A contract fabricator that cuts and welds long frames wants one laser station to serve several fixtures in a row. It needs a six-axis laser processing robot on a floor track, which carries the laser head to each fixture and at times a heavier tool. The hall has grinding dust and spatter. Two shifts run daily, people step across the track, and hand greasing is accepted monthly.

The laser, controller and chiller stand beside the cell. The fibre comes in a 28 mm hose. Water, assist gas and a camera cable go with it to the head. Tools mount to ISO 9409-1-100-6-M8. Supply is 400 V three-phase.

The maker is a mid-sized machine builder with sheet, bar and plate working, welding, turning, three-axis milling, gear cutting and painting. Regional suppliers offer castings, forgings, extrusions, mouldings, heat treatment, circuit boards and catalogue drives.

| Target | Limit |
|---|---|
| Payload | 60 kg, centred 200 mm ahead of the tool face |
| Reach, turning axis to wrist centre | at least 1,800 mm |
| Turning range | full circle, no blind sector |
| Repeatability | ±0.1 mm |
| Track | at least 2,200 mm travel at 1.3 m/s |
| Floor strip | 4.9 × 1.6 m |
| Height of fixed structure | 3.1 m |
| Mass | 2.5 t |
| Step on any cover | 1,000 N |
| Overrun of track or turning axis, full speed and load | stopped mechanically |
| Fibre hose bend radius | at least 150 mm |
| Assist gas | 10 bar |
| Volume | 150 a year |
| Works cost, without laser and controller | €65,000 |

**Design reasoning**

**What 60 kg does to a long arm**

The load's centre lies 370 mm from the wrist centre: 170 to the tool face plus 200. A 350 mm shoulder offset, an 850 mm link and a forearm 820 long and 145 high reach 350 + 850 + √(820² + 145²) = 2,033 mm.

I allow 95 kg for the link arm, 150 for the forearm, 35 for the wrist and 385 for base and column. With the load and about 225 kg of carriage, drive and cables, 950 kg moves on the track.

| Axis | Need | Rated / peak |
|---|---|---|
| Track | 950 kg to 1.5 m/s in 0.6 s: 2.4 kN | 2.7 / 5.9 kN |
| A1 | about 900 kg m² to 128°/s in 1 s: 2.0 kN m | 2.4 / 7.3 kN m |
| A2 | 9.81 × (95×0.425 + 150×0.85 + 35×1.67 + 60×2.05) = 3.4 kN m | 3.12 / 7.3 kN m |
| A3 | 9.81 × (60×1.20 + 35×0.82) = 1.0 kN m | 1.56 / 3.9 kN m |
| A4, A5 bent square | 60×9.81×0.37 = 218 N m | 260 / 540 N m |
| A5, level | 218 N m | 185 / 390 N m |
| A6 | load up to 0.31 m off axis | 185 / 390 N m |

A2 and A5 can't hold the full load stretched out level all day. With the 6 kg laser head A2 needs 2.3 kN m and A5 about 14 N m (6 × 9.81 × 0.24). A longer A5 gear set doesn't fit between the fork's cheeks, so the fork must be widened to take one of 260 N m, as at A4. A2 needs a balancer for at least the missing 0.31 kN m (3.43 − 3.12), plus the wider wrist's weight, sized once the arm has been weighed.

**Choices that set the layout**

| Question | Chosen | Loses, and why |
|---|---|---|
| Track drive | rack and pinion | 63 × 40 ball screw, one end fixed, 2.6 m between bearings: whirls near 1,550 rpm; 80% of that gives 0.83 m/s, below the 1.3 asked |
| Bed | welded tube, 6 mm walls, 340 kg for two beams | iron beams of the same outside with 15 mm walls: 750 kg, which can break the 2.5 t limit |
| Fibre | overhead festoon | floor chain: the hose must then wind round A1 and climb every joint |
| Wrist motors | behind the elbow | at the wrist: 6.6 kg each on an 0.82 m lever, and cables through A4's ±350° |
| Link arm | ductile iron | aluminium of the same section bends about 2.4 times as far |

**Buying few sizes of drive**

The cost aim favours repetition. A1, A2 and A3 share one 27 N m motor and input pinion; A4, A5 and A6 share a 4.5 N m motor. A1 and A2 share a cycloidal reducer of ratio 157; A3 has a smaller one, ratio 145. At 86% efficiency the large motor could give 27 × 157 × 0.86 = 3.6 kN m, more than the reducer's rated 3.13. The drives' current therefore limits A2 to 3.12 kN m, and A1, which needs less, to 2.4. The reducers' own bearings carry the links. Every motor has a brake.

The track motor turns a 45-tooth, module 3 pinion through 16:1. At 3,400 rpm this gives 1.5 m/s. The gearbox's 400 N m peak at 67.5 mm radius gives 5.9 kN. Four guide blocks stand 608 apart across the track. A2's peak torque loads each by 6.0 kN and the weight by 2.3, against a rating of 60.2 kN.

**Three motions down one forearm**

A 40 mm tube, a 25 mm tube and a 12 mm shaft run inside one another. Belts turn the tubes; the A6 motor turns the shaft directly. Mitre gears, cross shafts and belts lead to 80:1 reducers at the A5 and A6 axes. The inner shaft turns at 322/360 × 60 × 80 = 4,300 rpm. Unsupported, I estimate that it whirls near 2,800, so a bronze bush steadies it halfway.

The mitre teeth are straight, because three-axis milling can't reach under spiral ones. They run at 11.5 m/s, while straight teeth are usually kept below about 5. Tooth load must be worked out and noise tested before release; if either is too high, ground spiral gears must be bought.

**Stopping more than a full turn**

A1 moves ±185°, which a fixed stop would block. A dog on the column therefore drags a loose ring, which meets a rib on the base at ±188°. The arm stores ½ × 900 × 2.23² = 2.2 kJ. A crush buffer absorbs 2.45 kJ and is renewed after an overrun. The drive must be off by then, since full torque would add about 1.8 kJ. Because a runaway drive may not be, the buffer must take 4.5 kJ, an eighth more than both together, as the 900 kg m² is estimated; within its 45 mm that means 100 kN, for which dog, ring, base, arm and the bearings of A1's reducer have to be worked out.

On the track, two shock absorbers at each end take 1.9 kJ against 1.1 kJ of motion and 0.3 kJ of drive thrust. The towing trolley must be free to run on for their 50 mm stroke, which may lengthen the boom.

**Keeping fibre and cables alive**

Saddles bend the fibre hose on a 160 mm radius, and buffers keep them 350 apart. Two 3 mm ropes tie the towing trolley to the carriage, one for each way, so the hoses needn't drag it along. A spring balancer carries the free bundle. Motor and signal cables use a floor chain of radius 125, a loop inside the base drum and clamps along the arm. The wrist has no wiring.

**Materials and how they are made**

At 150 a year, patterns pay for themselves but steel dies don't.

| Pieces | Material | Process and its demand |
|---|---|---|
| Base, column, link arm | ductile iron | cored sand castings: draft, 3 mm milling stock |
| Forearm, wrist castings, wrist covers | A356 | sand castings, milled; low mass far out |
| Bed, post, boom, channel rail | S235 | sawn tube, welded |
| Carriage | S235, 25 mm | laser cut; seats milled |
| Treads | DC01, 2.5 mm | punched and embossed panels, 740 pitch |
| Drum, junction box, guard | DC01 | laser cut, rolled or bent |
| Stop ring, dog | S355 | laser cut |
| Wrist shafts | hardened shaft steel | turned |
| Mitre gears, pinions | 16MnCr5 | cut, then case hardened |
| Rack | C45 | teeth milled, induction hardened |
| Laser head; nozzle | 6061-T6; copper | milled and turned |
| Cable clamps; loop liners | POM; PET | machined; laser cut |

The bed is longer than the milling table. Each rail and rack seat is therefore three bars, milled after welding in three settings. Errors between settings go straight into the track's accuracy.

**Assembly and service**

1. Weld, stress relieve, mill and level the bed. Fit rails, rack, treads, carriage and drive.
2. Join base, A1 reducer and column, then add link arm and forearm.
3. Build the wrist body with its shimmed gears on a bench and bolt it on. Add the swinging housing that carries A6, the wrist belts, the rear belts with their motors, and the laser head.
4. Lay the finished harness into open clamps and close the drum.
5. Raise post and boom, tension the ropes, fill with oil and set each axis to its gauge notch.

The rear belts are reached by a hatch and a plugged hole. The wrist belts are inspected through lids and changed with the covers off. A dispenser greases the four blocks and the rack.

**Check against the brief**

| Target | Verdict |
|---|---|
| Payload | missed for continuous holding at A2 and A5; within peak torque, so acceleration and duty must be limited in any trial before the fork is widened and A2 has its balancer |
| Reach | met: 2,033 mm |
| Turning range | met at the axis: 370°; missed with the arm stretched out, when the post can stand in its way. It is 1.0 m from the turning axis at the track's end and would have to be 2.4, but the strip has only 0.5 m left: can the buyer do without that sector? |
| Repeatability | to be tested |
| Track | met: 2,420 mm, 1.5 m/s |
| Floor strip | met: about 4.4 × 1.4 m |
| Height | met: about 2.8 m |
| Mass | estimated 1.9 to 2.2 t; to be weighed |
| Step load | to be tested: channel rail under 25 MPa, but its last stay about 160 MPa with a foot at the free end (2.2 kN × 145 mm / 2,000 mm³), less than 1.5 times safe against yield, so the stays must be 12 mm thick, not 10 (110 MPa); sheet covers not worked out |
| Overrun | track met by energy, but the towing trolley reaches its own stops as the absorbers' stroke begins, which can overload ropes and bracket; A1 to be tested with its drive off (2.2 of 2.45 kJ, a thin margin), missed under full torque |
| Fibre radius | 160 mm on the saddles; loops and free bundle to be tested |
| Gas | cover slide at about 7 MPa (1.19 × 1 MPa × (12/5)²); to be tested |
| Tool face, supply | met: ISO 9409-1-100-6-M8, 400 V |
| Dust, spatter, two shifts, monthly greasing | to be tested; rails and rack lie open beside the treads, so the guide blocks need scrapers and the rack a cover; life of reducers, belts and guides to be worked out for two shifts |
| Volume | suits the chosen processes; capacity to be confirmed |
| Cost | not costed; shared drives, tube bed and sand castings serve it |

Other weak spots remain. The head can meet the wrist before A5's end, and the arm can meet the post, the boom and the hose loops under it, so the controller must fence all of these off. Heavy places in the link arm and column need checking for porosity.

**Not yet safe in an overrun, nor strong enough for 60 kg**

The model that follows has none of the changes asked for above. A1's buffer, the trolley's run, the stays, the scrapers and rack cover, the mitre gears and the buyer's answer on the turning range hold up any release; fork and balancer hold up only release for the 60 kg tool.

design.py (build123d, millimetres) builds the pieces and their assembly, and ends with product, the parts list, where each made piece names the folder of its shop programs. Its other words: bodies: what moves as one, the first standing still; joins: how the copies of a body hold; joints: a tree, each at 0 in the pose drawn; stops: copies that meet at the end of a range; couples: gears, screws, belts and cables; followers: pushed along until they touch; cables: drawn only; order: each copy with the way it comes from, and how far; show: about six seconds of the product at work; stands: false if it is held, hung or bolted down; mounted: what a wall, door or bench holds; pushed: stays until it is moved on; yearly: how many are made in a year; spec: the ratings, loads, sizes and flows of such a product; drives: what moves each axis; tools: tool points with their payload; harnesses: wires and cables with their ends, holds and runs, cut to length. Part 1 of 6:

FILE: design.py
"""Six-axis 60 kg robot with a laser head, on a rack-driven floor track with a festoon boom."""
import math
from bisect import bisect
from collections import defaultdict, namedtuple
from contextlib import contextmanager
from functools import cache
from itertools import accumulate

from build123d import *


# Axes. Each link has x forward, y to its left and z up.
BASE_Z = 420
A2_X, A2_Z = 350, 815
LINK_L = 850
A4_Z, ARM_L = 145, 820
FLANGE_X = 170
POSE = {"A1": 43, "A2": -86, "A3": 117, "A4": 0, "A5": -31, "A6": 0}
RANGE = {"A1": (-185, 185), "A2": (-135, 35), "A3": (-120, 158), "A4": (-350, 350), "A5": (-119, 119), "A6": (-350, 350)}

# Shop standards
PITCH = {3: 0.5, 4: 0.7, 5: 0.8, 6: 1, 8: 1.25, 10: 1.5, 12: 1.75, 16: 2, 20: 2.5}
CLEARANCE = {3: 3.4, 4: 4.5, 5: 5.5, 6: 6.6, 8: 9, 10: 11, 12: 13.5, 16: 17.5, 20: 22}
COUNTERBORE = {4: 8, 5: 10, 6: 11, 8: 14, 10: 18, 12: 20, 16: 26, 20: 33}
STOCK = 3  # left on cast faces for machining
LEAD_IN = 0.5
PLAY = 0.04  # off a spigot's diameter
SLIP = 0.12  # on the milled seats of the large reducers
PRESS = 0.02  # interference of a bearing's seat
BOND = 0.03  # room for retaining compound, which takes the play out of every keyed hub of the wrist
Key = namedtuple("Key", "w h length sunk proud")
KEY, SHORT_KEY = Key(4, 4, 18, 2.5, 1.8), Key(4, 4, 10, 2.5, 1.8)  # DIN 6885-1, for the 12 shafts
LOW_KEY = Key(8, 5, 16, 3.1, 2.2)  # DIN 6885-3, for 25; the 40 tube's wall takes no larger one, and its hubs are ordered to suit
Clip = namedtuple("Clip", "t groove slot width lug")
CLIP = {12: Clip(1, 11.5, 1.1, 1.8, 3.3), 25: Clip(1.2, 23.9, 1.3, 3, 4.4), 40: Clip(1.75, 37.5, 1.85, 4.4, 6)}  # DIN 471
CLINCH = {4: (5.4, 7.9, 2), 5: (6.4, 8.7, 2), 6: (8.7, 11, 4)}  # self-clinching nuts: hole, body, height
CORD, CORD_GROOVE, CORD_DEPTH = 3, 4, 2.4  # O-rings of the gear cases, squeezed a fifth
CASE_SEAL_Z, SPIGOT_H = -9, 3
RAMP, RAMP_ANGLE = 2.5, 30  # lead-in of a bore that an O-ring enters
BORE_RINGS = {28: Clip(1.2, 29.4, 1.3, 2.5, 0), 52: Clip(1.2, 54.4, 1.3, 2.8, 0)}  # behind a 6001 and a 61808 bearing
FINE = 1.5  # pitch of plugs, shock absorbers and optics
# Mastering: a gauge cartridge's pin rests GAUGE_GAP off the next link, and the probe pushes it into the notch there
LONG_GAUGE, SHORT_GAUGE, GAUGE_GAP = 25.5, 12, 1  # from the cartridge's seat to the notched face
HOLDER_W, HOLDER_T, HOLDER_H, HOLDER_RISE, HOLDER_SCREWS = 44, 16, 35, 25, [(-15, 0), (15, 0)]
BRIDGE_W, BRIDGE_H, BRIDGE_REACH, BRIDGE_SCREWS = 25, 14, 42, [(0, -7), (0, 7)]

# Servomotors: flange face on z = 0, shaft toward +z; IEC 60072 flanges FF215, FF130 and FF165
Motor = namedtuple("Motor", "side length flange spigot pcd m shaft shaft_l key key_proud centre_m")
MAIN_MOTOR = Motor(192, 290, 18, 180, 215, 12, 32, 58, 10, 3.3, 8)
WRIST_MOTOR = Motor(116, 150, 12, 110, 130, 8, 19, 30, 6, 2.8, 6)
TRACK_MOTOR = Motor(140, 285, 15, 130, 165, 10, 24, 50, 8, 3.3, 8)
MOTOR_SEAL_D, MOTOR_RECESS = MAIN_MOTOR.spigot - 2 * CORD, SPIGOT_H + CORD_DEPTH  # the O-ring lies under the spigot
MOTOR_SEAT_D = MAIN_MOTOR.spigot + 2 * PLAY  # F7, for the IEC 60072 spigot

# Reducers: the case flange seats on z = 0, the carrier's face looks toward +z
Reducer = namedtuple("Reducer", "d body depth flange top out pcd count m face out_pcd out_angles out_m")
BIG = Reducer(325, 280, 60, 30, 64, 72, 304, 16, 12, 250, 215, tuple(range(15, 360, 30)), 16)
MID = Reducer(238, 200, 50, 24, 48, 55, 220, 16, 10, 178, 150, tuple(range(15, 360, 30)), 12)
HOLLOW = Reducer(175, 140, 40, 14, 24, 30, 158, 12, 6, 120, 100, (54, 78, 102, 126, 234, 258, 282, 306), 8)
FLAT = Reducer(150, 120, 18, 10, 16, 20, 136, 12, 5, 104, 84, tuple(range(0, 360, 60)), 8)
GEAR_SPAN = 205  # main axes, from the motor's face to the carrier's
PILOT = 3  # depth of the recess that centres a carrier
SPUR_MODULE, PINION_TEETH = 1.5, 18
CRANK_TEETH = {BIG: 54, MID: 36}
RING_PINS = {BIG: 52, MID: 72}
THROW, ECCENTRIC_D, CYCLOID_T = 1.5, 32, 16
WRIST_RATIO = 80
DRAIN_R, DRAIN_SEAL_D = 88, 30  # oil hole in the large carrier's face, and the O-ring round it

# Seats for the wrapped harness, below and above the shoulder, and its clamps
CONDUIT_D, ARM_CONDUIT_D = 36, 28
CLAMP_L, CLAMP_W, CLAMP_H, CLAMP_PITCH = 80, 30, 28, 60
GLAND_PITCH, GLAND_H = 76, 18
GROMMET_L, GROMMET_RIM = 12, 10

X, Y, Z = Vector(1, 0, 0), Vector(0, 1, 0), Vector(0, 0, 1)
CUT = Mode.SUBTRACT


# ---------------------------------------------------------------- features

def polar(radius, angle):
    return radius * math.cos(math.radians(angle)), radius * math.sin(math.radians(angle))


def circle_of(pcd, angles):
    """Places on a bolt circle; a count spaces them evenly, half a step off x."""
    if isinstance(angles, int):
        angles = [(k + 0.5) * 360 / angles for k in range(angles)]
    return [polar(pcd / 2, a) for a in angles]


def grid(xs, ys):
    return [(x, y) for x in xs for y in ys]


def corners(x0, x1, y0, y1, r):
    return [(x1 - r, y1 - r, r), (x0 + r, y1 - r, r), (x0 + r, y0 + r, r), (x1 - r, y0 + r, r)]


def grown(discs, by):
    return [(x, y, r + by) for x, y, r in discs]


def tangents(discs):
    """The straights of a band laid anticlockwise round discs (x, y, r): start, end and outward direction of each."""
    runs = []
    for (x0, y0, r0), (x1, y1, r1) in zip(discs, discs[1:] + discs[:1]):
        out = math.atan2(y1 - y0, x1 - x0) - math.acos((r0 - r1) / math.hypot(x1 - x0, y1 - y0))
        c, s = math.cos(out), math.sin(out)
        runs.append(((x0 + r0 * c, y0 + r0 * s), (x1 + r1 * c, y1 + r1 * s), out))
    return runs


def band(discs):
    """The face inside that band."""
    runs, edges = tangents(discs), []
    for k, (x, y, r) in enumerate(discs):
        half = runs[k - 1][2] + (runs[k][2] - runs[k - 1][2]) % math.tau / 2
        edges += [Edge.make_three_point_arc(runs[k - 1][1], (x + r * math.cos(half), y + r * math.sin(half)), runs[k][0]), Edge.make_line(*runs[k][:2])]
    return Face(Wire(edges))


def pad(discs, z0, z1, at=Plane.XY, mode=Mode.ADD, draft=0):
    """The band's face extruded from z0 to z1, narrowing by the draft."""
    if draft:
        narrow = grown(discs, -abs(z1 - z0) * math.tan(math.radians(draft)))
        loft([at.offset(z0) * band(discs), at.offset(z1) * band(narrow)], ruled=True, mode=mode)
    else:
        extrude(at.offset(z0) * band(discs), z1 - z0, dir=at.z_dir, mode=mode)


def prism(outline, z0, z1, at=Plane.XY, mode=Mode.ADD, radius=0):
    with BuildSketch(at.offset(z0)) as sketch:
        Polygon(*outline, align=None)
        if radius:
            fillet(sketch.vertices(), radius)
    extrude(sketch.sketch, z1 - z0, dir=at.z_dir, mode=mode)


def block(x0, x1, y0, y1, z0, z1, at=Plane.XY, mode=Mode.ADD):
    prism([(x0, y0), (x1, y0), (x1, y1), (x0, y1)], z0, z1, at, mode)


def disc(d, z0, z1, at=Plane.XY, mode=Mode.ADD, spots=((0, 0),)):
    with BuildSketch(at.offset(z0)) as sketch:
        with Locations(*spots):
            Circle(d / 2)
    extrude(sketch.sketch, z1 - z0, dir=at.z_dir, mode=mode)


def turn(outline, at=Plane.XY, mode=Mode.ADD):
    """An outline of (diameter, z), closed along the axis and revolved about it."""
    points = [(0, outline[0][1])] * bool(outline[0][0]) + [(d / 2, z) for d, z in outline] + [(0, outline[-1][1])] * bool(outline[-1][0])
    with BuildSketch(Plane(at.origin, at.x_dir, -at.y_dir)) as half:
        Polygon(*points, align=None)
    revolve(half.sketch, Axis(at.origin, at.z_dir), mode=mode)


def barrel(d, z0, z1, edge=LEAD_IN):
    """Outline of a cylinder with both edges broken; a negative edge gives a bore its lead-ins."""
    return [(d - 2 * edge, z0), (d, z0 + abs(edge)), (d, z1 - abs(edge)), (d - 2 * edge, z1)]


def seat(d, floor, mouth):
    """Outline of a seat, from its floor to the lead-in at its mouth."""
    return [(d, floor), (d, mouth - math.copysign(LEAD_IN, mouth - floor)), (d + 2 * LEAD_IN, mouth)]


def ramped(d, floor, mouth):
    """The same for a bore that an O-ring enters."""
    return [(d, floor), (d, mouth - RAMP), (d + 2 * RAMP * math.tan(math.radians(RAMP_ANGLE)), mouth)]


def ring_groove(z, d=28, side=1):
    """Part of a bearing's seat: the groove for the ring that holds its face at z, on that side of it."""
    c = BORE_RINGS[d]
    return [(d - PRESS, z), (c.groove, z), (c.groove, z + side * c.slot), (d - PRESS, z + side * c.slot)]


def grommet_seat(d):
    return [(d, -GROMMET_L - 1), (d, 0), (d + GROMMET_RIM + 2, 0), (d + GROMMET_RIM + 2, 10)]


def round_groove(inner, outer, z0, z1, at=Plane.XY):
    with BuildSketch(at.offset(z0)) as groove:
        Circle(outer / 2)
        Circle(inner / 2, mode=CUT)
    extrude(groove.sketch, z1 - z0, dir=at.z_dir, mode=CUT)


DRAIN_GROOVE = DRAIN_SEAL_D + CORD - CORD_GROOVE, DRAIN_SEAL_D + CORD + CORD_GROOVE, -CORD_DEPTH, 0

# A set of like holes that start on a plane and go against its normal.
Holes = namedtuple("Holes", "at spots d depth kind m thread sink pitch seat", defaults=(0, 0))


def tapped(at, spots, m, thread, through=False):
    depth = thread if through else thread + math.ceil(3 * PITCH[m])
    return Holes(at, spots, round(m - PITCH[m], 1), depth, "through" if through else "blind", m, thread, 0)


def clear(at, spots, m, grip, sink=0):
    """Screw holes; the plane is the heads' seat, sunk so far under the face."""
    return Holes(at, spots, CLEARANCE[m], grip, "through", m, 0, sink)


def plain(at, spots, d, depth, kind="through"):
    return Holes(at, spots, d, depth, kind, 0, 0, 0)


def plugged(at, spots, depth):
    """Oil ways, tapped for DIN 906 plugs M12 x 1.5."""
    return Holes(at, spots, 12 - FINE, depth, "through", 12, 14, 0, FINE)


def dowelled(at, spots, d, depth):
    """Blind reamed holes for dowels that go so deep."""
    return plain(at, spots, d, depth + 2, "dowel")


def notch(at, spot=(0, 0)):
    """The cone that a gauge's pin finds at the mastering position."""
    return plain(at, [spot], 5, 0.5, "blind")


def drill(*sets):
    for h in sets:
        outline = [(h.seat or COUNTERBORE[h.m], z) for z in (h.sink, 0)] if h.sink else []
        outline += [(h.m, 0), (h.m, -h.thread)] if h.thread else []
        if h.depth > h.thread:
            outline += [(h.d, -h.thread), (h.d, -h.depth)]
        if h.kind in ("blind", "dowel"):
            outline.append((0, -h.depth - h.d / 2 / math.tan(math.radians(59))))
        with BuildPart() as bit:
            turn(outline)
        add([h.at * Pos(*spot) * bit.part.solid() for spot in h.spots], mode=CUT)


def motor_holes(motor, at, thread, through=False):
    return tapped(at, circle_of(motor.pcd, 4), motor.m, thread, through)


def case_holes(gear, at, thread):
    return tapped(at, circle_of(gear.pcd, gear.count), gear.m, thread)


def carrier_holes(gear, at, grip, sink):
    return clear(at.offset(gear.out + grip), circle_of(gear.out_pcd, gear.out_angles), gear.out_m, grip, sink)


def clocking_slot(pins, d):
    """A dowel that only clocks its piece stands in a slot, which points at the dowel or spigot that centres it"""
    way = (Vector(pins[1]) - pins[0]).normalized()
    return [(*tuple(Vector(pins[1]) + way * by)[:2], d / 2) for by in (0.5, -0.5)]


def clamp_holes(at, thread=14, through=False):
    return tapped(at, circle_of(CLAMP_PITCH, (0, 180)), 6, thread, through)


def clinched(holes):
    """Threads in thin sheet become holes for self-clinching nuts."""
    return holes._replace(d=CLINCH[holes.m][0], thread=0)


def radial(radius, angle, z):
    return Plane((*polar(radius, angle), z), Z, (*polar(1, angle), 0))


def flipped(at):
    return Plane(at.origin, at.x_dir, -at.z_dir)


# ---------------------------------------------------------------- lofted bodies

def section(x, y0, y1, z0, z1, n, mid, slope, side):
    """The outline across X at x: y0 to y1 wide at height mid, z0 to z1 high. n: 2 an ellipse, 3 full, 6 nearly square; (above, below) if they differ. Both halves lean in from mid by slope, the draft."""
    y, half, edges = (y0 + y1) / 2, (y1 - y0) / 2, []
    for high, power in zip((z1 - mid, z0 - mid), n if isinstance(n, tuple) else (n, n)):
        if abs(high) < 1e-6:
            edges.append(Edge.make_line((x, y1, mid), (x, y0, mid)))
            continue
        lean = min(slope * abs(high), 0.6 * half)
        turns = [k * math.pi / 400 for k in range(401)]
        rise = [abs(math.sin(t)) ** (2 / power) if 0 < k < 400 else 0 for k, t in enumerate(turns)]
        fine = [Vector(x, y + (half - lean * r) * math.copysign(abs(math.cos(t)) ** (2 / power), math.cos(t)), mid + high * r) for t, r in zip(turns, rise)]
        run = [0, *accumulate((b - a).length for a, b in zip(fine, fine[1:]))]
        spots = [(bisect(run, s := run[-1] * k / 12) - 1, s) for k in range(1, 12)]
        points = [fine[0], *(fine[i] + (fine[i + 1] - fine[i]) * ((s - run[i]) / (run[i + 1] - run[i])) for i, s in spots), fine[-1]]
        ways = [Vector(0, -lean, way * high).normalized() * (run[-1] / 12) for way in (1, -1)]
        edges.append(Edge.make_spline(points, ways, parameters=list(range(13)), scale=False))
    return Wire([edges[side < 0], Edge.make_line((x, y0, mid), (x, y1, mid))] if side else edges)


def rounded(s, depth, how):
    """Rows that close the end s over depth: a "dome", a barrel about "y" or "z" (which narrows at its tip, for draft), or "flat" with an edge of that radius."""
    x, y0, y1, z0, z1, n, mid = s
    y, out = (y0 + y1) / 2, []
    for f in (0.12, 0.2, 0.3, 0.4, 0.5, 0.6, 0.7, 0.8, 0.87, 0.93, 0.97, 0.99, 1):
        fy, fz = {"dome": (f, f), "y": (1, f), "z": (f, 1 - (1 - f) ** 4 * 1.3), "flat": (1, 1)}[how]
        edge = abs(depth) * (1 - f) * (how == "flat")
        out.append((x + depth * (1 - math.sqrt(1 - f * f)), y + (y0 - y) * fy + edge, y + (y1 - y) * fy - edge, mid + (z0 - mid) * fz + edge, mid + (z1 - mid) * fz - edge, n, mid))
    return out


def even(rows):
    """Rows at even steps, on curves that pass through the given ones and never overshoot them: a loft through uneven sections bulges."""
    flat = [(*r[:5], *(r[5] if isinstance(r[5], tuple) else (r[5], r[5])), r[6]) for r in rows]
    steps = [math.hypot(b[0] - a[0], max(abs(v - u) for u, v in zip(a[1:5], b[1:5]))) for a, b in zip(flat, flat[1:])]
    rates = [[(v - u) / h for u, v in zip(a, b)] for a, b, h in zip(flat, flat[1:], steps)]
    slopes = [rates[0], *([2 * p * q / (p + q) if p * q > 0 else 0 for p, q in zip(a, b)] for a, b in zip(rates, rates[1:])), rates[-1]]
    out, count = [], min(max(round(sum(steps) / 15), 20), 40)
    for i in range(count):
        s, k = i * sum(steps) / (count - 1), 0
        while k < len(steps) - 1 and s > steps[k]:
            s, k = s - steps[k], k + 1
        t, h = s / steps[k], steps[k]
        r = [(1 + 2 * t) * (1 - t) ** 2 * a + t * (1 - t) ** 2 * h * p + t * t * (3 - 2 * t) * b + t * t * (t - 1) * h * q for a, b, p, q in zip(flat[k], flat[k + 1], slopes[k], slopes[k + 1])]
        out.append((*r[:5], (r[5], r[6]), r[7]))
    return out


def laid(rows, wall, start, end, past):
    rows = [(*r[:5], r[5] if len(r) > 5 else 2.5, r[6] if len(r) > 6 else (r[3] + r[4]) / 2) for r in rows]
    if wall:
        slope = lambda k, i: (rows[min(k + 1, len(rows) - 1)][i] - rows[max(k - 1, 0)][i]) / (rows[min(k + 1, len(rows) - 1)][0] - rows[max(k - 1, 0)][0])
        rows = [(r[0], *(r[i] + wall * math.hypot(1, slope(k, i)) * (1 if i % 2 else -1) for i in range(1, 5)), *r[5:]) for k, r in enumerate(rows)]
    for way, how in ((1, start), (-1, end)):
        first, rest = (rows[0], rows[1:]) if way > 0 else (rows[-1], rows[-2::-1])
        first = (first[0] + way * (wall if how else -past * bool(wall)), *first[1:])
        rows = ((rounded(first, way * max(how[0] - wall, 1), how[1]) if how else [first]) + rest)[::way]
    return even(rows)


def body(rows, wall=0.0, start=None, end=None, side=0, past=1.0, draft=1.5, at=Plane.XY):
    """A smooth solid along X through rows (x, y0, y1, z0, z1, n, mid); n and mid may be left off; mid = z0 (a flat bottom) is for solid bodies with square or dome ends only.
    start, end: (depth, "dome", "y", "z" or "flat") closes that end inside the first or last x, round or with an edge radius, and the next row lies further in than depth; None cuts it square and leaves it open.
    With wall: the room inside, which runs past an open end. side: 1 or -1 gives only what lies above or below mid; a room then reaches 1 past it, so that a half shell is the one less the other. at: where X, Y and Z lie."""
    rows = [(*r[:6], r[6] - side * bool(wall)) for r in laid(rows, wall, start, end, past)]
    near = [(rows[max(k - 1, 0)], rows[min(k + 1, len(rows) - 1)]) for k in range(len(rows))]
    steep = [min(math.hypot(1, max(abs(b[1] - a[1]), abs(b[2] - a[2])) / (b[0] - a[0])), 4) for a, b in near]
    return Solid.make_loft([at * section(*r, math.tan(math.radians(draft)) * s, side) for r, s in zip(rows, steep)])


# ---------------------------------------------------------------- base

FOOT_D, FOOT_T, FOOT_BOLT_PCD, FOOT_SEAT_Z = 650, 45, 608, 22
FOOT_PINS, FOOT_PIN_D = circle_of(FOOT_BOLT_PCD, (120, 240)), 16
FOOT_SLOT = clocking_slot(FOOT_PINS, FOOT_PIN_D)
DRUM_D, DRUM_T, DRUM_TOP, RIM_Z = 570, 2, 471, 75
PEDESTAL_Z = 300
A1_SEAT = Plane((0, 0, PEDESTAL_Z + BIG.out), X, -Z)
LOOP_R, LOOP_ANGLE, LOOP_FOOT_Z = 228, 315, 60  # the harness loop's path and its clamps
# The loop rolls in a plastic trough: on a glide floor, which the ribs carry, and along the drum's liner
GUIDE_T, RIB_Z, RIB_ANGLES, GLIDE_R, GLIDE_GAP = 4, 64, range(30, 360, 60), (178, 270), 54
FOOT_RECESSES = [[(*polar(FOOT_BOLT_PCD / 2, a - 8), 17), (*polar(FOOT_D / 2 + 10, a - 9), 17), (*polar(FOOT_D / 2 + 10, a + 9), 17), (*polar(FOOT_BOLT_PCD / 2, a + 8), 17)] for a in (0, 120, 240)]
BOX_LUG, BOX_LUG_Z = corners(-385, -290, -90, 90, 15), 30
A1_STOP, STOP_SEAT_D, STOP_SEAT_Z, STOP_RIB_HALF, STOP_RIB_FILLET = 188, 276, 282, 24, 10
# The oil drops down a well inside the O-ring, and leaves by a cross hole that passes under its groove
A1_DRAIN, DRAIN_WELL, DRAIN_L = Plane((DRAIN_R, 0, PEDESTAL_Z)), 14, 84
DRAIN_MOUTH = A1_DRAIN.offset(4 - DRAIN_WELL).rotated((0, 104, 0)).offset(DRAIN_L)
# The A1 mastering notch is in a post that is pressed into the foot, behind the drum
A1_GAUGE_AT, GAUGE_POST_D, GAUGE_POST_SPIGOT, GAUGE_POST_Z = polar(304, 140), 32, 25, 40


def loop_plane(z, up):
    return Plane((*polar(LOOP_R, LOOP_ANGLE), z), (*polar(1, LOOP_ANGLE), 0), up)


BASE_HOLES = {
    "foot": clear(Plane.XY.offset(FOOT_SEAT_Z), circle_of(FOOT_BOLT_PCD, [a + s for a in (0, 120, 240) for s in (-8, 8)]), 20, FOOT_SEAT_Z),
    "pins": plain(Plane.XY.offset(FOOT_SEAT_Z), FOOT_PINS[:1], FOOT_PIN_D, FOOT_SEAT_Z, "reamed"),
    "carrier": carrier_holes(BIG, A1_SEAT, 26, 5),
    "clamp": clamp_holes(loop_plane(LOOP_FOOT_Z, Z)),
    "glide floor": tapped(Plane.XY.offset(RIB_Z), circle_of(2 * GLIDE_R[0] + 22, RIB_ANGLES), 6, 10),
    "box": tapped(Plane.XY.offset(BOX_LUG_Z), grid([-350], (-60, 60)), 8, 16),
    "drain": plugged(DRAIN_MOUTH, [(0, 0)], 19)._replace(kind="blind"),
    "oil way": plain(DRAIN_MOUTH, [(0, 0)], 8, DRAIN_L, "blind"),
    "oil well": plain(A1_DRAIN, [(0, 0)], 10, DRAIN_WELL, "blind"),
    "gauge post": plain(Plane.XY.offset(GAUGE_POST_Z), [A1_GAUGE_AT], GAUGE_POST_SPIGOT, GAUGE_POST_Z, "reamed"),
}
DRUM_ANGLES, RIM_ANGLE, RIM_SCREW_Z = (45, 135, 225, 315), 80, 60
RIM_HOLES = [tapped(radial(DRUM_D / 2 - DRUM_T, a + s * RIM_ANGLE, RIM_SCREW_Z), [(0, 0)], 6, 14, True) for a in (0, 180) for s in (1, -1)]


def base_core():
    with BuildPart() as core:
        turn([(250, PEDESTAL_Z - 29), (256, PEDESTAL_Z - 33), (302, 22), (326, 8), (510, 8), (520, -STOCK), (516, -30)])
    return core.part


def base_outside():
    top = PEDESTAL_Z + PILOT + STOCK
    with BuildPart() as base:
        turn([(FOOT_D, -STOCK), (FOOT_D - 3, FOOT_T - 10), (FOOT_D - 8, FOOT_T - 3),
              (FOOT_D - 22, FOOT_T), (DRUM_D + 3, FOOT_T), (DRUM_D + 1, RIM_Z), (546, RIM_Z), (542, 40), (506, 21), (358, 21), (332, 36), (284, top)])
        for angle in RIB_ANGLES:
            with BuildPart(mode=Mode.PRIVATE) as rib:
                pad([(165, 0, 9), (272, 0, 9)], 18, RIB_Z, draft=2)
            add(rib.part.rotate(Axis.Z, angle))
        pad(corners(-46, 46, -20, 20, 8), -42, STOCK, loop_plane(LOOP_FOOT_Z, Z), draft=2)
        pad(BOX_LUG, -STOCK, BOX_LUG_Z + STOCK, draft=2)
        pad(corners(110, 172, -35, 35, 8), 18, top, draft=1.3)
    return base.part


def make_base():
    with BuildPart() as base:
        add(base_outside())
        add(base_core(), mode=CUT)
        disc(900, -STOCK, 0, mode=CUT)
        turn(seat(BIG.face + SLIP, PEDESTAL_Z, PEDESTAL_Z + PILOT) + [(344, PEDESTAL_Z + PILOT), (344, PEDESTAL_Z + 10)], mode=CUT)
        with BuildSketch(Plane.XY.offset(FOOT_T)):
            Circle(DRUM_D / 2 + 5)
            Circle(DRUM_D / 2 - DRUM_T, mode=CUT)
        extrude(amount=RIM_Z, mode=CUT)
        for recess in FOOT_RECESSES:
            pad(recess, FOOT_SEAT_Z, RIM_Z, mode=CUT)
        pad(corners(-48, 41, -24, 24, 6), 0, 20, loop_plane(LOOP_FOOT_Z, Z), CUT)
        block(-400, -326, -100, 100, BOX_LUG_Z, FOOT_T, mode=CUT)
        with BuildSketch(Plane.XY.offset(STOP_SEAT_Z)) as shoulder:
            Circle(190)
            Circle(STOP_SEAT_D / 2, mode=CUT)
            Rectangle(200, 2 * STOP_RIB_HALF, align=(Align.MIN, Align.CENTER), mode=CUT)
            fillet(shoulder.vertices().filter_by_position(Axis.X, 100, 150), STOP_RIB_FILLET)
        extrude(amount=30, mode=CUT)
        round_groove(*DRAIN_GROOVE, A1_DRAIN)
        disc(GAUGE_POST_D + 2, GAUGE_POST_Z, FOOT_T, mode=CUT, spots=[A1_GAUGE_AT])
        pad(FOOT_SLOT, 0, FOOT_SEAT_Z, mode=CUT)
        drill(*BASE_HOLES.values(), *RIM_HOLES)
    return base.part


STOP_RING_D, STOP_RING_T, STOP_WINDOW_R = 400, 25, 170
CRASH_D, CRASH_L, CRASH_STUD, CRASH_R, CRASH_ANGLE, CRASH_Z = 32, 80, 10, 182, 19, 50  # each lies square to the ray through its middle
NOSE_R, NOSE_W, NOSE_H = 165, 35, 70
NOSE_FLANKS = [Plane((*polar(CRASH_R, 180 + s * CRASH_ANGLE), CRASH_Z), Z, (*polar(1, 180 + s * (CRASH_ANGLE + 90)), 0)).offset(-CRASH_L / 2) for s in (1, -1)]
NOSE_HOLES = [tapped(flank, [(0, 0)], 8, CRASH_STUD + 2) for flank in NOSE_FLANKS]
DOG_T, DOG_ANGLE, DOG_TAIL = 20, 55, 40  # from the dog's middle to the nose's, where it meets a buffer, and to the ends of its own tails
STOP_TRAVEL = A1_STOP - 180 + DOG_ANGLE
DOG_HOLES = clear(Plane.XY.offset(DOG_T), sorted(circle_of(BIG.pcd, BIG.count))[-4:], BIG.m, DOG_T)
DOG_PINS = plain(Plane.XY.offset(DOG_T), circle_of(BIG.pcd, (-22.5, 22.5)), 12, DOG_T, "reamed")
DOG_PIN, DOG_SLOT = DOG_PINS._replace(spots=DOG_PINS.spots[:1]), clocking_slot(DOG_PINS.spots, DOG_PINS.d)


def fan(angle, beside):
    """A wedge about +x, whose flanks lie so far outside the rays at that angle."""
    flank = [Vector(r, beside).rotate(Axis.Z, angle) for r in (100, 500)]
    return [(p.X, -p.Y) for p in flank] + [(p.X, p.Y) for p in flank[::-1]]


def nose_outline(outer):
    """Between the nose's flanks, out to that distance from the axis."""
    slant = math.radians(CRASH_ANGLE)
    half = [(-r, r * math.tan(slant) - CRASH_L / 2 / math.cos(slant)) for r in (NOSE_R, outer)]
    return half + [(x, -y) for x, y in half[::-1]]


def make_stop_ring():
    with BuildSketch() as window:
        Polygon(*fan(STOP_TRAVEL, STOP_RIB_HALF), align=None)
        Circle(STOP_WINDOW_R, mode=Mode.INTERSECT)
    with BuildPart() as ring:
        with BuildSketch() as outline:
            Circle(STOP_RING_D / 2)
            Circle(STOP_SEAT_D / 2 + 0.25, mode=CUT)
            add(window.sketch, mode=CUT)
            fillet(outline.vertices().sort_by_distance((0, 0, 0))[:2], STOP_RIB_FILLET + 1)
            Polygon(*nose_outline(STOP_RING_D / 2 + 1), align=None, mode=CUT)
        extrude(amount=STOP_RING_T)
    return ring.part


def make_stop_nose():
    with BuildPart() as nose:
        prism(nose_outline(NOSE_R + NOSE_W), 0, NOSE_H)
        drill(*NOSE_HOLES)
    return nose.part


def make_stop_dog():
    with BuildPart() as dog:
        for flanks, radius in ((fan(DOG_ANGLE - CRASH_ANGLE, -CRASH_L / 2), NOSE_R + NOSE_W), (fan(DOG_TAIL, 0), BIG.d / 2)):
            with BuildSketch():
                Polygon(*flanks, align=None)
                Circle(radius, mode=Mode.INTERSECT)
                Circle(BIG.body / 2 + 0.5, mode=CUT)
            extrude(amount=DOG_T, dir=Z)
        drill(DOG_HOLES, DOG_PIN)
        pad(DOG_SLOT, 0, DOG_T, mode=CUT)
    return dog.part


# ---------------------------------------------------------------- rotating column

DISC_D, DISC_Z, DISC_DRAFT, COLUMN_WALL = 670, 484, 1.1, 12
A1_MOTOR = Plane.XY.offset(PEDESTAL_Z + GEAR_SPAN)
A2_FACE_Y, BARREL_END_Y = -80, -75
A2_AXIS = Plane((A2_X, 0, A2_Z), X, Y)
A2_SEAT = flipped(A2_AXIS.offset(A2_FACE_Y + BIG.out))
A2_MOTOR = A2_AXIS.offset(A2_FACE_Y + GEAR_SPAN)
# z, x from and to, y from and to, fullness, parting
COLUMN_ROWS = [(484, -225, 262, -160, 216, 3, 0), (540, -208, 322, -156, 215, 3.2, 0), (625, -168, 415, -150, 213, 3.6, 0), (720, -92, 460, -140, 210, 4, 0),
               (815, 10, 460, -110, 207, 4, 0), (885, 108, 445, -64, 202, 4, 0), (935, 200, 425, -56, 196, 4, 0), (962, 285, 400, -50, 190, 4, 0)]
WELL_ROWS = [(535, -165, 135, -122, 135, 4, 0), (590, -205, 138, -126, 146, 4, 0), (670, -225, 142, -190, 155, 4, 0), (780, -230, 145, -200, 160, 4, 0), (1020, -230, 150, -200, 160, 4, 0)]
A2_STOP_R, A2_STOP_ANGLES, A2_LUG_Y, BARREL_FACE_D = 205, (-53, 153), BARREL_END_Y - 8, 472
STOP_PIN_D, STOP_PIN_SUNK = 30, 25  # the A2 stop pins stand in sockets
BARREL_END = Plane((A2_X, BARREL_END_Y, A2_Z), X, -Y)
A2_GAUGE = Plane((A2_X, A2_LUG_Y + LONG_GAUGE - HOLDER_T / 2, A2_Z + 174))
A1_GAUGE, A1_GAUGE_SEAT = Plane.XY.offset(DISC_Z + 6), 26
LIFT_BOSSES, LIFT_FACE = grid((-108, -4), (585, 648)), Plane((0, 218, 0), X, Y)  # for the transport brackets
GLAND_AT, GLAND_HOLE = polar(232, 238), 56
COLUMN_PORT, OIL_PCD, GAUGE_FLAT = (70, 655), 232, corners(-40, 40, -22, 132, 10)
PORT_MOUTH, PORT_D = Plane((COLUMN_PORT[0], 210, COLUMN_PORT[1]), X, Y), 40
RATING_SEAT, RATING_PLATE, RATING_T = Plane((168, 210, 632), X, Y), corners(-46, 46, -42, 42, 8), 1
COLUMN_HOLES = {
    "rating plate": tapped(RATING_SEAT, grid((-39, 39), (-35, 35)), 3, 5),
    "A1 case": case_holes(BIG, A1_SEAT, 24),
    "A1 motor": motor_holes(MAIN_MOTOR, A1_MOTOR, 15),
    "A2 case": case_holes(BIG, A2_SEAT, 24),
    "A2 motor": motor_holes(MAIN_MOTOR, A2_MOTOR, 15),
    "buffers": tapped(BARREL_END.offset(-STOP_PIN_SUNK - 1), circle_of(2 * A2_STOP_R, A2_STOP_ANGLES), 16, 24),
    "clamp": clamp_holes(loop_plane(DISC_Z - 6, -Z), 16, True),
    "gland": tapped(Plane((*GLAND_AT, DISC_Z - 5), X, -Z), circle_of(GLAND_PITCH, (32, 212)), 6, 14, True),
    "A1 oil": tapped(Plane.XY.offset(DISC_Z + 24), circle_of(OIL_PCD, (0, 180)), 12, 32, True),
    "A2 oil": tapped(A2_MOTOR, circle_of(OIL_PCD, (90, 270)), 12, 31, True),
    "A1 gauge": tapped(A1_GAUGE, [A1_GAUGE_AT], 8, 14, True),
    "A2 gauge": tapped(A2_GAUGE, HOLDER_SCREWS, 5, 11, True),
    "lifting": tapped(LIFT_FACE, [(x, -z) for x, z in LIFT_BOSSES], 16, 18),
    "core plugs": plugged(Plane((345, 48, 560), Y, (0.67, 0.08, -0.74)), [(0, -12), (0, 12)], 14),
    "earth": tapped(Plane.XY.offset(DISC_Z + 10.5).rotated((DISC_DRAFT, 0, 0)), [(-40, -285)], 5, 9),
    "port": plain(PORT_MOUTH, [(0, 0)], PORT_D, 28),
}
BARREL_DIMPLES = [plain(Plane(A2_AXIS.location * radial(177, a, -24).location), [(0, 0)], 7, 2, "blind") for a in range(-64, 33, 8)]


@cache
def column_hubs():
    """Disc, A1 hub and A2 barrel, which the hollow leaves standing."""
    with BuildPart() as hubs:
        disc(DISC_D, DISC_Z - 15, DISC_Z + 15)
        wedge = [(y, DISC_Z + s * (10.5 - abs(y) * math.tan(math.radians(DISC_DRAFT)))) for s in (1, -1) for y in (s * 340, 0, -s * 340)]
        prism(wedge, -340, 340, Plane.YZ, Mode.INTERSECT)  # draft from the parting
        turn([(266, 366), (336, 370), (336, 406), (308, 422), (308, DISC_Z - 20), (340, DISC_Z - 4), (326, DISC_Z + 4), (270, DISC_Z + 24), (0, DISC_Z + 24)])
        turn([(351, BARREL_END_Y - STOCK), (354, 0), (332, 202), (328, 214), (321, 221), (310, 224)], A2_AXIS)
    return hubs.part


@cache
def column_outside():
    with BuildPart() as column:
        add(body(COLUMN_ROWS, at=Plane.ZX))
        turn([(470, BARREL_END_Y + 5), (560, -200)], A2_AXIS, CUT)  # the link arm's foot swings here
        add(column_hubs())
        for angle in A2_STOP_ANGLES:
            ear = [(*polar(A2_STOP_R - 40, -angle), 40), (*polar(A2_STOP_R, -angle), 32)]
            pad(ear, 0, BARREL_END_Y - STOCK, A2_AXIS, draft=2)
        for x, z in LIFT_BOSSES:
            turn([(42, -68 if x < -50 else -18), (38, -3), (32, 0)], LIFT_FACE.shift_origin((x, LIFT_FACE.origin.Y, z)))
    return column.part


@cache
def column_prints():
    """The motor well and both gear bores, each running out into its core print."""
    with BuildPart() as prints:
        add(body(WELL_ROWS, end=(70, "z"), at=Plane.ZX))
        turn([(0, 300), (272, 320), (272, 466), (256, 476), (122, 480), (122, 560)])
        turn([(318, -120), (322, -12), (272, -12), (272, 84), (256, 94), (122, 104), (122, 128), (290, 128), (298, 224), (296, 270)], A2_AXIS)
    return prints.part


@cache
def column_core():
    with BuildPart() as core:
        add(body(COLUMN_ROWS[:-1], COLUMN_WALL, at=Plane.ZX))
        turn([(490, BARREL_END_Y + 5 + COLUMN_WALL), (590, -200)], A2_AXIS, CUT)
        add(column_hubs(), mode=CUT)
        add(column_prints())
        disc(40, -36, 0, LIFT_FACE, CUT, COLUMN_HOLES["lifting"].spots)
    return core.part


def make_rotating_column():
    with BuildPart() as column:
        add(column_outside())
        add(column_core(), mode=CUT)
        turn(ramped(BIG.body + SLIP, -BIG.depth - 2, 0) + [(360, 0), (360, 12)], A1_SEAT, CUT)
        shroud = A2_SEAT.origin.Y - BARREL_END_Y
        turn(ramped(BIG.body + SLIP, -BIG.depth - 2, 0) + [(BIG.d + 5, 0), (BIG.d + 5, shroud), (BARREL_FACE_D, shroud), (BARREL_FACE_D, shroud + 10)], A2_SEAT, CUT)
        pad(corners(-102, 102, -102, 102, 25), 0, 12, A1_MOTOR, CUT)
        disc(270, 0, 10, A2_MOTOR, CUT)
        for face in (A1_MOTOR, A2_MOTOR):
            turn(seat(MOTOR_SEAT_D, -MOTOR_RECESS, 0), face, CUT)
        pad(corners(-46, 46, -20, 20, 12), 0, 10, COLUMN_HOLES["clamp"].at, CUT)
        disc(96, 0, 12, COLUMN_HOLES["gland"].at, CUT)
        pad(GAUGE_FLAT, 0, 5, A2_GAUGE, CUT)
        pad(grown(RATING_PLATE, 2), 0, 10, RATING_SEAT, CUT)
        turn(grommet_seat(PORT_D), PORT_MOUTH, CUT)
        disc(A1_GAUGE_SEAT, 0, 5, A1_GAUGE, CUT, [A1_GAUGE_AT])
        for spot in COLUMN_HOLES["buffers"].spots:
            turn(seat(STOP_PIN_D, -STOP_PIN_SUNK - 1, 0), BARREL_END.shift_origin(BARREL_END.from_local_coords(spot)), CUT)
        disc(GLAND_HOLE, -14, 0, COLUMN_HOLES["gland"].at, CUT)
        drill(*COLUMN_HOLES.values(), *BARREL_DIMPLES)
    return column.part


RATING_HOLES = clear(Plane.XY.offset(RATING_T), COLUMN_HOLES["rating plate"].spots, 3, RATING_T)


def make_rating_plate():
    with BuildPart() as plate:
        pad(RATING_PLATE, 0, RATING_T)
        drill(RATING_HOLES)
    return plate.part


GAUGE_POST_H = A1_GAUGE.origin.Z - LONG_GAUGE - GAUGE_POST_Z
GAUGE_POST = barrel(GAUGE_POST_SPIGOT + 2 * PRESS, 4 - GAUGE_POST_Z, 0, 1)[:2] + [(GAUGE_POST_SPIGOT + 2 * PRESS, 0)] + barrel(GAUGE_POST_D, 0, GAUGE_POST_H)
GAUGE_POST_NOTCH = notch(Plane.XY.offset(GAUGE_POST_H))


def make_gauge_post():
    return turned(GAUGE_POST, None, GAUGE_POST_NOTCH)


# ---------------------------------------------------------------- link arm

LINK_MID, LINK_OUT, LINK_WALL = -230, -336, 9
A3_FACE_Y = -140
LINK_ROWS = [(-172, -172, 172, -290, -146, 4, LINK_MID), (20, -170, 170, -294, -146, 4, LINK_MID), (160, -146, 146, -298, -146, 4, LINK_MID), (320, -126, 126, -326, -148, 4, LINK_MID),
             (520, -112, 112, -332, -150, 4, LINK_MID), (680, -112, 112, -332, -150, 4, LINK_MID), (830, -133, 133, -330, -150, 4, LINK_MID), (LINK_L + 135, -135, 135, -326, -150, 4, LINK_MID)]
LINK_ENDS = dict(start=(172, "z"), end=(135, "z"), at=Plane.ZX)
# reducer, its seat, collar, pocket and cover diameters, hub wall, cover face
LinkHub = namedtuple("LinkHub", "gear at collar pocket cover grip out")
LINK_HUBS = {"A2": LinkHub(BIG, Plane((0, A2_FACE_Y + BIG.out, 0), X, -Y), 322, 250, 296, 26, -302), "A3": LinkHub(MID, Plane((0, A3_FACE_Y + MID.out, LINK_L), X, -Y), 240, 180, 226, 22, LINK_OUT)}
LINK_CLAMP_Z, LINK_CLAMP_WALL = 380, 13
A3_STOP_R, A3_STOP_ANGLES, A3_LUG_Y = 185, (-6, 44), -108
A3_GAUGE = Plane((0, A3_LUG_Y + LONG_GAUGE - HOLDER_T / 2, -145), -X, -Z)  # on the forearm
LUG_FACES = {A2_LUG_Y: corners(166, 246, -58, 58, 10), A3_LUG_Y: corners(LINK_L - 230, LINK_L - 146, -40, 40, 10)}
LINK_SEAL = Plane((DRAIN_R, A2_FACE_Y, 0), X, Y)
LINK_HOLES = {
    **{f"{axis} carrier": carrier_holes(hub.gear, hub.at, hub.grip, 5) for axis, hub in LINK_HUBS.items()},
    **{f"{axis} cover": tapped(Plane((0, hub.out, hub.at.origin.Z), X, -Y), circle_of(hub.cover - 22, 6), 6, 12) for axis, hub in LINK_HUBS.items()},
    "clamp": clamp_holes(Plane((0, LINK_OUT, LINK_CLAMP_Z), X, -Y), LINK_CLAMP_WALL, True),
    "A2 notch": notch(Plane((0, A2_LUG_Y, A2_GAUGE.origin.Z - A2_Z + HOLDER_RISE), X, Y)),
    "A3 notch": notch(Plane((0, A3_LUG_Y, LINK_L + A3_GAUGE.origin.Z - HOLDER_RISE), X, Y)),
}


def link_axis(hub):
    return Plane((0, 0, hub.at.origin.Z), X, Y)


@cache
def link_outside():
    with BuildPart() as link:
        add(body(LINK_ROWS, **LINK_ENDS))
        for hub in LINK_HUBS.values():
            face = hub.at.origin.Y - hub.gear.out + PILOT + STOCK
            turn([(hub.cover, hub.out - STOCK), (hub.cover + 8, LINK_MID - 10), (hub.collar + 8, LINK_MID), (hub.collar, face)], link_axis(hub))
        pad([(150, 0, 46), (A2_STOP_R, 0, 30)], -200, A2_LUG_Y + STOCK, Plane.ZX, draft=3)  # stop lugs
        pad([(LINK_L - A3_STOP_R - 8, 0, 28), (LINK_L - A3_STOP_R + 4, 0, 28)], -200, A3_LUG_Y + STOCK, Plane.ZX, draft=3)
        pad(corners(LINK_CLAMP_Z - 22, LINK_CLAMP_Z + 22, -48, 48, 12), -300, LINK_OUT - STOCK, Plane.ZX, draft=5)
    return link.part


@cache
def link_core():
    with BuildPart() as core:
        add(body(LINK_ROWS, LINK_WALL, **LINK_ENDS))
        for hub in LINK_HUBS.values():
            floor = hub.at.origin.Y - hub.gear.out - hub.grip - STOCK
            turn([(hub.pocket + 10, -172), (hub.collar - 10, -166), (hub.collar - 10, -100)], link_axis(hub), CUT)
            turn([(hub.cover + 4, -350), (hub.cover + 4, hub.out + 22), (hub.pocket - 10, hub.out + 26)], link_axis(hub), CUT)
            turn([(hub.pocket - 2, hub.out - 45), (hub.pocket, hub.out - STOCK), (hub.pocket - 2, floor - 3), (hub.pocket - 8, floor)], link_axis(hub))
        pad(corners(LINK_CLAMP_Z - 13, LINK_CLAMP_Z + 13, -40, 40, 6), -290, LINK_OUT + LINK_CLAMP_WALL, Plane.ZX)
    return core.part


def make_link_arm():
    with BuildPart() as link:
        add(link_outside())
        add(link_core(), mode=CUT)
        block(-60, 60, -30, 30, 0, 10, LINK_HOLES["clamp"].at, CUT)
        for hub in LINK_HUBS.values():
            lip = hub.gear.out - PILOT
            disc(hub.cover + 6, hub.out - 10, hub.out, link_axis(hub), CUT)
            turn(seat(hub.gear.face + SLIP, hub.gear.out, lip) + [(hub.collar + 4, lip), (hub.collar + 4, lip - 10)], hub.at, CUT)
        for y, face in LUG_FACES.items():
            pad(face, y, y + 10, Plane.ZX, CUT)
        round_groove(*DRAIN_GROOVE, LINK_SEAL)
        drill(*LINK_HOLES.values())
    return link.part


# ---------------------------------------------------------------- forearm

ARM_WALL, ARM_REAR_X, SEAM_X, TUBE_D = 13, -235, 465, 190
PLATE_T = 15
ELBOW_END_Y, ELBOW_PAD_Y = -135, -100
A3_AXIS = Plane((0, 0, 0), X, Y)
A3_SEAT = flipped(A3_AXIS.offset(A3_FACE_Y + MID.out))
A3_MOTOR = A3_AXIS.offset(A3_FACE_Y + GEAR_SPAN)
A4_AXIS = Plane((0, 0, A4_Z), Y, X)
A4_SEAT = A4_AXIS.offset(440)
# x, z from and to, left and right side, fullness, parting
ARM_ROWS = [(ARM_REAR_X - STOCK, -52, 218, -88, 78, 5, 0), (-170, -92, 242, -98, 88, 5, 0), (-90, -140, 244, -102, 92, 5, 0), (0, -160, 242, -102, 92, 5, 0), (80, -138, 241, -102, 92, 5, 0),
            (180, -52, 240, -100, 92, 4.5, 0), (270, 22, 239, -97, 92, 3.6, 0), (340, 50, 237, -93, 91, 2.5, 0), (410, 55, 235, -90, 90, 2, 0)]
WING_ROWS = [(ARM_REAR_X - STOCK, 44, 204, -192, 40, 5, 0), (-170, 48, 226, -190, 40, 5, 0), (-100, 80, 230, -170, 40, 4, 0), (-30, 110, 226, -128, 40, 3, 0), (40, 120, 215, -75, 40, 3, 0)]
REAR_BELT_C, A5_MOTOR_ANGLE = 130, -9
WRIST_MOTORS = {"A4": (0, -REAR_BELT_C), "A5": polar(REAR_BELT_C, A5_MOTOR_ANGLE), "A6": (0, 0)}  # y and z from the A4 axis
BULKHEAD_X, BULKHEAD_T, A4_BEARING_SUNK = -148, 16, 4
A4_BEARING_X = BULKHEAD_X + A4_BEARING_SUNK  # the 61808 lies between a ring and a shoulder
CROSS_HOLE, CROSS_HOLE_D = (222, 80), 50
PLATE_SCREWS = [(-66, 30), (-66, -65), (-66, -160), (72, -160), (72, -92), (130, -88), (130, 44), (66, 48)]
PLATE_PINS, PLATE_PIN_SUNK = [(-64, -18), (98, 44)], 10  # dowels hold the A6 motor in line with its shaft
ARM_REAR = Plane((ARM_REAR_X, 0, A4_Z), Y, -X)
HATCH_SEAT, HATCH, HATCH_T = Plane((-183, -92, 127), X, -Y), corners(-45, 45, -63, 63, 18), 3  # hand hole at the belts
HAND_HOLE, HATCH_SCREWS = corners(-30, 30, -53, 53, 12), grid((-37.5, 37.5), (-45, 45))
SIGHT_SEAT, SIGHT_D = Plane((-188, 188, 136), X, Y), 40  # plugged hole over the A5 motor's pulley
A4_GAUGE = Plane((432, BRIDGE_H - SHORT_GAUGE - TUBE_D / 2 + 1, A4_Z), X, -Y)
# On the left side, the cables leave the cross hole by a grommet, and are clipped to posts round the A3 motor
CROSS_MOUTH, CROSS_MOUTH_D = Plane((CROSS_HOLE[0], 96, CROSS_HOLE[1]), X, Y), 52
CLIP_SEAT, CLIP_SEAT_D = Plane((0, 96, 0), X, Y), 22
HOLDER_FLAT, BRIDGE_FLAT = corners(-36, 36, -11, 11, 6), corners(-8, 14, -34, 34, 6)


def from_behind(spots):
    return [(y, -z) for y, z in spots]

ARM_HOLES = {
    "A3 case": case_holes(MID, A3_SEAT, 24),
    "A3 motor": motor_holes(MAIN_MOTOR, A3_MOTOR, 22),
    "A4 case": case_holes(HOLLOW, A4_SEAT, 14),
    "plate": tapped(ARM_REAR, from_behind(PLATE_SCREWS), 6, 12),
    "buffers": tapped(Plane((0, ELBOW_PAD_Y, 0), X, -Y), circle_of(2 * A3_STOP_R, A3_STOP_ANGLES), 16, 28),
    "A3 gauge": tapped(A3_GAUGE, HOLDER_SCREWS, 5, 12),
    "A3 oil": plugged(Plane((0, -29, -155), X, -Z), [(-45, 0), (45, 0)], 101),  # level and drain, with the forearm hanging
    "A4 gauge": tapped(A4_GAUGE, BRIDGE_SCREWS, 4, 9),
    "front clip": tapped(CLIP_SEAT, [(125, -142)], 6, 16, True),
    "middle clip": tapped(A3_MOTOR, [(-55, -108)], 6, 12),
    "rear clip": tapped(CLIP_SEAT, [(-167, -12)], 6, 16, True),
    "hatch": tapped(HATCH_SEAT, HATCH_SCREWS, 4, 8),
    "gland": tapped(Plane((CROSS_HOLE[0], ELBOW_PAD_Y, CROSS_HOLE[1]), X, -Y), circle_of(GLAND_PITCH, (0, 180)), 6, 12),
}
CLIP_SPOTS = ARM_HOLES["front clip"].spots + ARM_HOLES["rear clip"].spots
ARM_DOWELS = dowelled(ARM_REAR, from_behind(PLATE_PINS), 8, PLATE_PIN_SUNK)


@cache
def forearm_outside():
    with BuildPart() as arm:
        add(body(ARM_ROWS, at=Plane.XZ))
        add(body(WING_ROWS, at=Plane.XZ))
        turn([(170, 380), (TUBE_D, 396), (TUBE_D, SEAM_X + 2), (160, SEAM_X + 5)], A4_AXIS)
        turn([(292, ELBOW_END_Y - STOCK), (300, 0)], A3_AXIS)
        for (x, z), d in [(polar(A3_STOP_R, a), 44) for a in A3_STOP_ANGLES] + [(CROSS_HOLE, 96)]:
            turn([(d + 6, 0), (d, STOCK - ELBOW_PAD_Y)], Plane((x, 0, z), X, -Y))
        pad(grown(HATCH, 2), -16, STOCK, HATCH_SEAT, draft=3)
        turn([(270, STOCK), (360, 140)], A3_MOTOR, CUT)  # the A3 motor's recess, under the wing
    return arm.part


@cache
def forearm_core():
    with BuildPart() as core:
        add(body(ARM_ROWS, ARM_WALL, at=Plane.XZ))
        add(body(WING_ROWS[:4], ARM_WALL, at=Plane.XZ))
        block(-260, ARM_REAR_X + 20, -200, 220, -200, 300, mode=CUT)
        block(378, 450, -200, 200, 0, 300, mode=CUT)
        block(BULKHEAD_X - STOCK, BULKHEAD_X + BULKHEAD_T, -120, 50, 70, 300, mode=CUT)
        turn([(296, -120), (296, -50), (228, -22), (228, 26), (284, 32), (296, 68), (390, 210)], A3_AXIS, CUT)  # the A3 gear case
        disc(CROSS_HOLE_D + 20, -120, 120, Plane.XZ, CUT, [CROSS_HOLE])
        disc(36, 58, 120, Plane.XZ, CUT, circle_of(2 * A3_STOP_R, A3_STOP_ANGLES))
        disc(32, -70, 0, ARM_HOLES["A3 oil"].at, CUT, ARM_HOLES["A3 oil"].spots)
        turn([(132, 370), (132, 443), (170, 443), (170, SEAM_X + 40), (0, SEAM_X + 55)], A4_AXIS)
        disc(40, BULKHEAD_X - 10, BULKHEAD_X + 20, A4_AXIS)
        for axis in ("A4", "A5"):
            pad([(0, 0, 44), (*WRIST_MOTORS[axis], 44)], ARM_REAR_X - 10, ARM_REAR_X + 25, A4_AXIS)
    return core.part


@cache
def forearm_bore_cores():
    with BuildPart() as cores:
        turn([(190, -175), (192, -130), (192, -37), (150, -30), (140, 40), (122, 44), (122, 70), (120, 100)], A3_AXIS)
        turn([(CROSS_HOLE_D - 2, -135), (CROSS_HOLE_D, -103), (CROSS_HOLE_D, 80), (CROSS_HOLE_D - 3, 135)], Plane((CROSS_HOLE[0], 0, CROSS_HOLE[1]), X, Y))
    return cores.part


def make_forearm():
    with BuildPart() as arm:
        add(forearm_outside())
        add(forearm_core(), mode=CUT)
        add(forearm_bore_cores(), mode=CUT)
        disc(600, 0, 10, ARM_REAR, CUT)
        shroud = A3_SEAT.origin.Y - ELBOW_END_Y
        turn(ramped(MID.body + SLIP, -MID.depth - 2, 0) + [(MID.d + 6, 0), (MID.d + 6, shroud), (300, shroud), (300, shroud + 10)], A3_SEAT, CUT)
        turn(seat(MOTOR_SEAT_D, -MOTOR_RECESS, 0) + [(264, 0), (264, 10)], A3_MOTOR, CUT)
        shroud = SEAM_X - A4_SEAT.origin.X
        turn(ramped(HOLLOW.body, -HOLLOW.depth - 2, 0) + [(HOLLOW.d + 2, 0), (HOLLOW.d + 2, shroud), (200, shroud), (200, shroud + 10)], A4_SEAT, CUT)
        turn([(48, BULKHEAD_X + BULKHEAD_T + 1), (48, A4_BEARING_X + 7), (52 - PRESS, A4_BEARING_X + 7), *ring_groove(A4_BEARING_X, 52, -1),
              *seat(52 - PRESS, A4_BEARING_X, BULKHEAD_X)[1:], (74, BULKHEAD_X), (74, BULKHEAD_X - 6)], A4_AXIS, CUT)
        disc(50, 0, 10, ARM_HOLES["buffers"].at, CUT, ARM_HOLES["buffers"].spots)
        disc(100, 0, 10, ARM_HOLES["gland"].at, CUT)
        pad(grown(HATCH, 4), 0, 10, HATCH_SEAT, CUT)
        pad(HAND_HOLE, -28, 0, HATCH_SEAT, CUT)
        turn([(SIGHT_D, -16), (SIGHT_D, 0), (SIGHT_D + 10, 0), (SIGHT_D + 10, 10)], SIGHT_SEAT, CUT)
        turn(grommet_seat(CROSS_MOUTH_D), CROSS_MOUTH, CUT)
        disc(CLIP_SEAT_D, 0, 10, CLIP_SEAT, CUT, CLIP_SPOTS)
        pad(HOLDER_FLAT, 0, 10, A3_GAUGE, CUT)
        pad(BRIDGE_FLAT, 0, 10, A4_GAUGE, CUT)
        drill(*ARM_HOLES.values(), ARM_DOWELS)
    return arm.part


# ---------------------------------------------------------------- wrist castings, about the wrist centre

WRIST_REAR = A4_SEAT.origin.X + HOLLOW.out - ARM_L
CROTCH_X, CHEEK_Y, BELT_FLOOR_Y, WRIST_SIDE_Y = -150, 67, 78, 84
APEX_X = {"A5": -265, "A6": -200}  # where the cross shafts meet the A4 axis
CARTRIDGE_D, CARTRIDGE_FLANGE, CARTRIDGE_SEAT, CARTRIDGE_PCD = 58, 80, 66, 69
WRIST_ROWS = [(-335, -90, 90, -90, 90, 2, 0), (-290, -85, 85, -91, 91, 2.6, 0), (-220, -78, 78, -92, 92, 4, 0), (-140, -76, 76, -94, 94, 5.5, 0), (-20, -80, 80, -95, 95, 7, 0), (80, -80, 80, -95, 95, 7, 0)]
WRIST_SIDE = [(APEX_X["A5"], 0, 57), (0, 0, 72)]
BELT_ROOM, COVER_SEAT = grown(WRIST_SIDE, -13), [(APEX_X["A5"], 0, 60), (0, 0, 90)]
COVER_SCREWS = [(APEX_X["A5"] - 50.5, 0), (65.5, 0)] + [(x, s * z) for x, z in ((-265, 50.5), (-135, 58), (0, 65.5)) for s in (1, -1)]
WRIST_AXIS, LEFT, RIGHT = Plane((0, 0, 0), Y, X), Plane((0, 0, 0), X, Y), Plane((0, 0, 0), X, -Y)
CROSS = {"A5": Plane((APEX_X["A5"], 0, 0), X, Y), "A6": Plane((APEX_X["A6"], 0, 0), X, -Y), "swing": RIGHT}
GEAR_ROOM = corners(-44, 44, -61, 61, 24)
TENSIONER_AT, TENSIONER_THROW, TENSIONER_D = {"A5": (-130, 16), "A6": (-130, 21)}, 4.5, 32
A5_GAUGE_AT = (-64, -6)  # under the right cover
GEAR_COVER_SCREWS, GEAR_COVER_PINS = grid((-50, 50), (-48, 48)), [(-50.5, -30), (50.5, 30)]
TUBE_SEAL_X, CENTRING_D = WRIST_REAR + 22, 36  # floor of the shaft seal's seat; bore for the A5 carrier's centring bush


def cartridge_holes(at):
    return tapped(at.offset(CARTRIDGE_SEAT), circle_of(CARTRIDGE_PCD, 4), 4, 10)
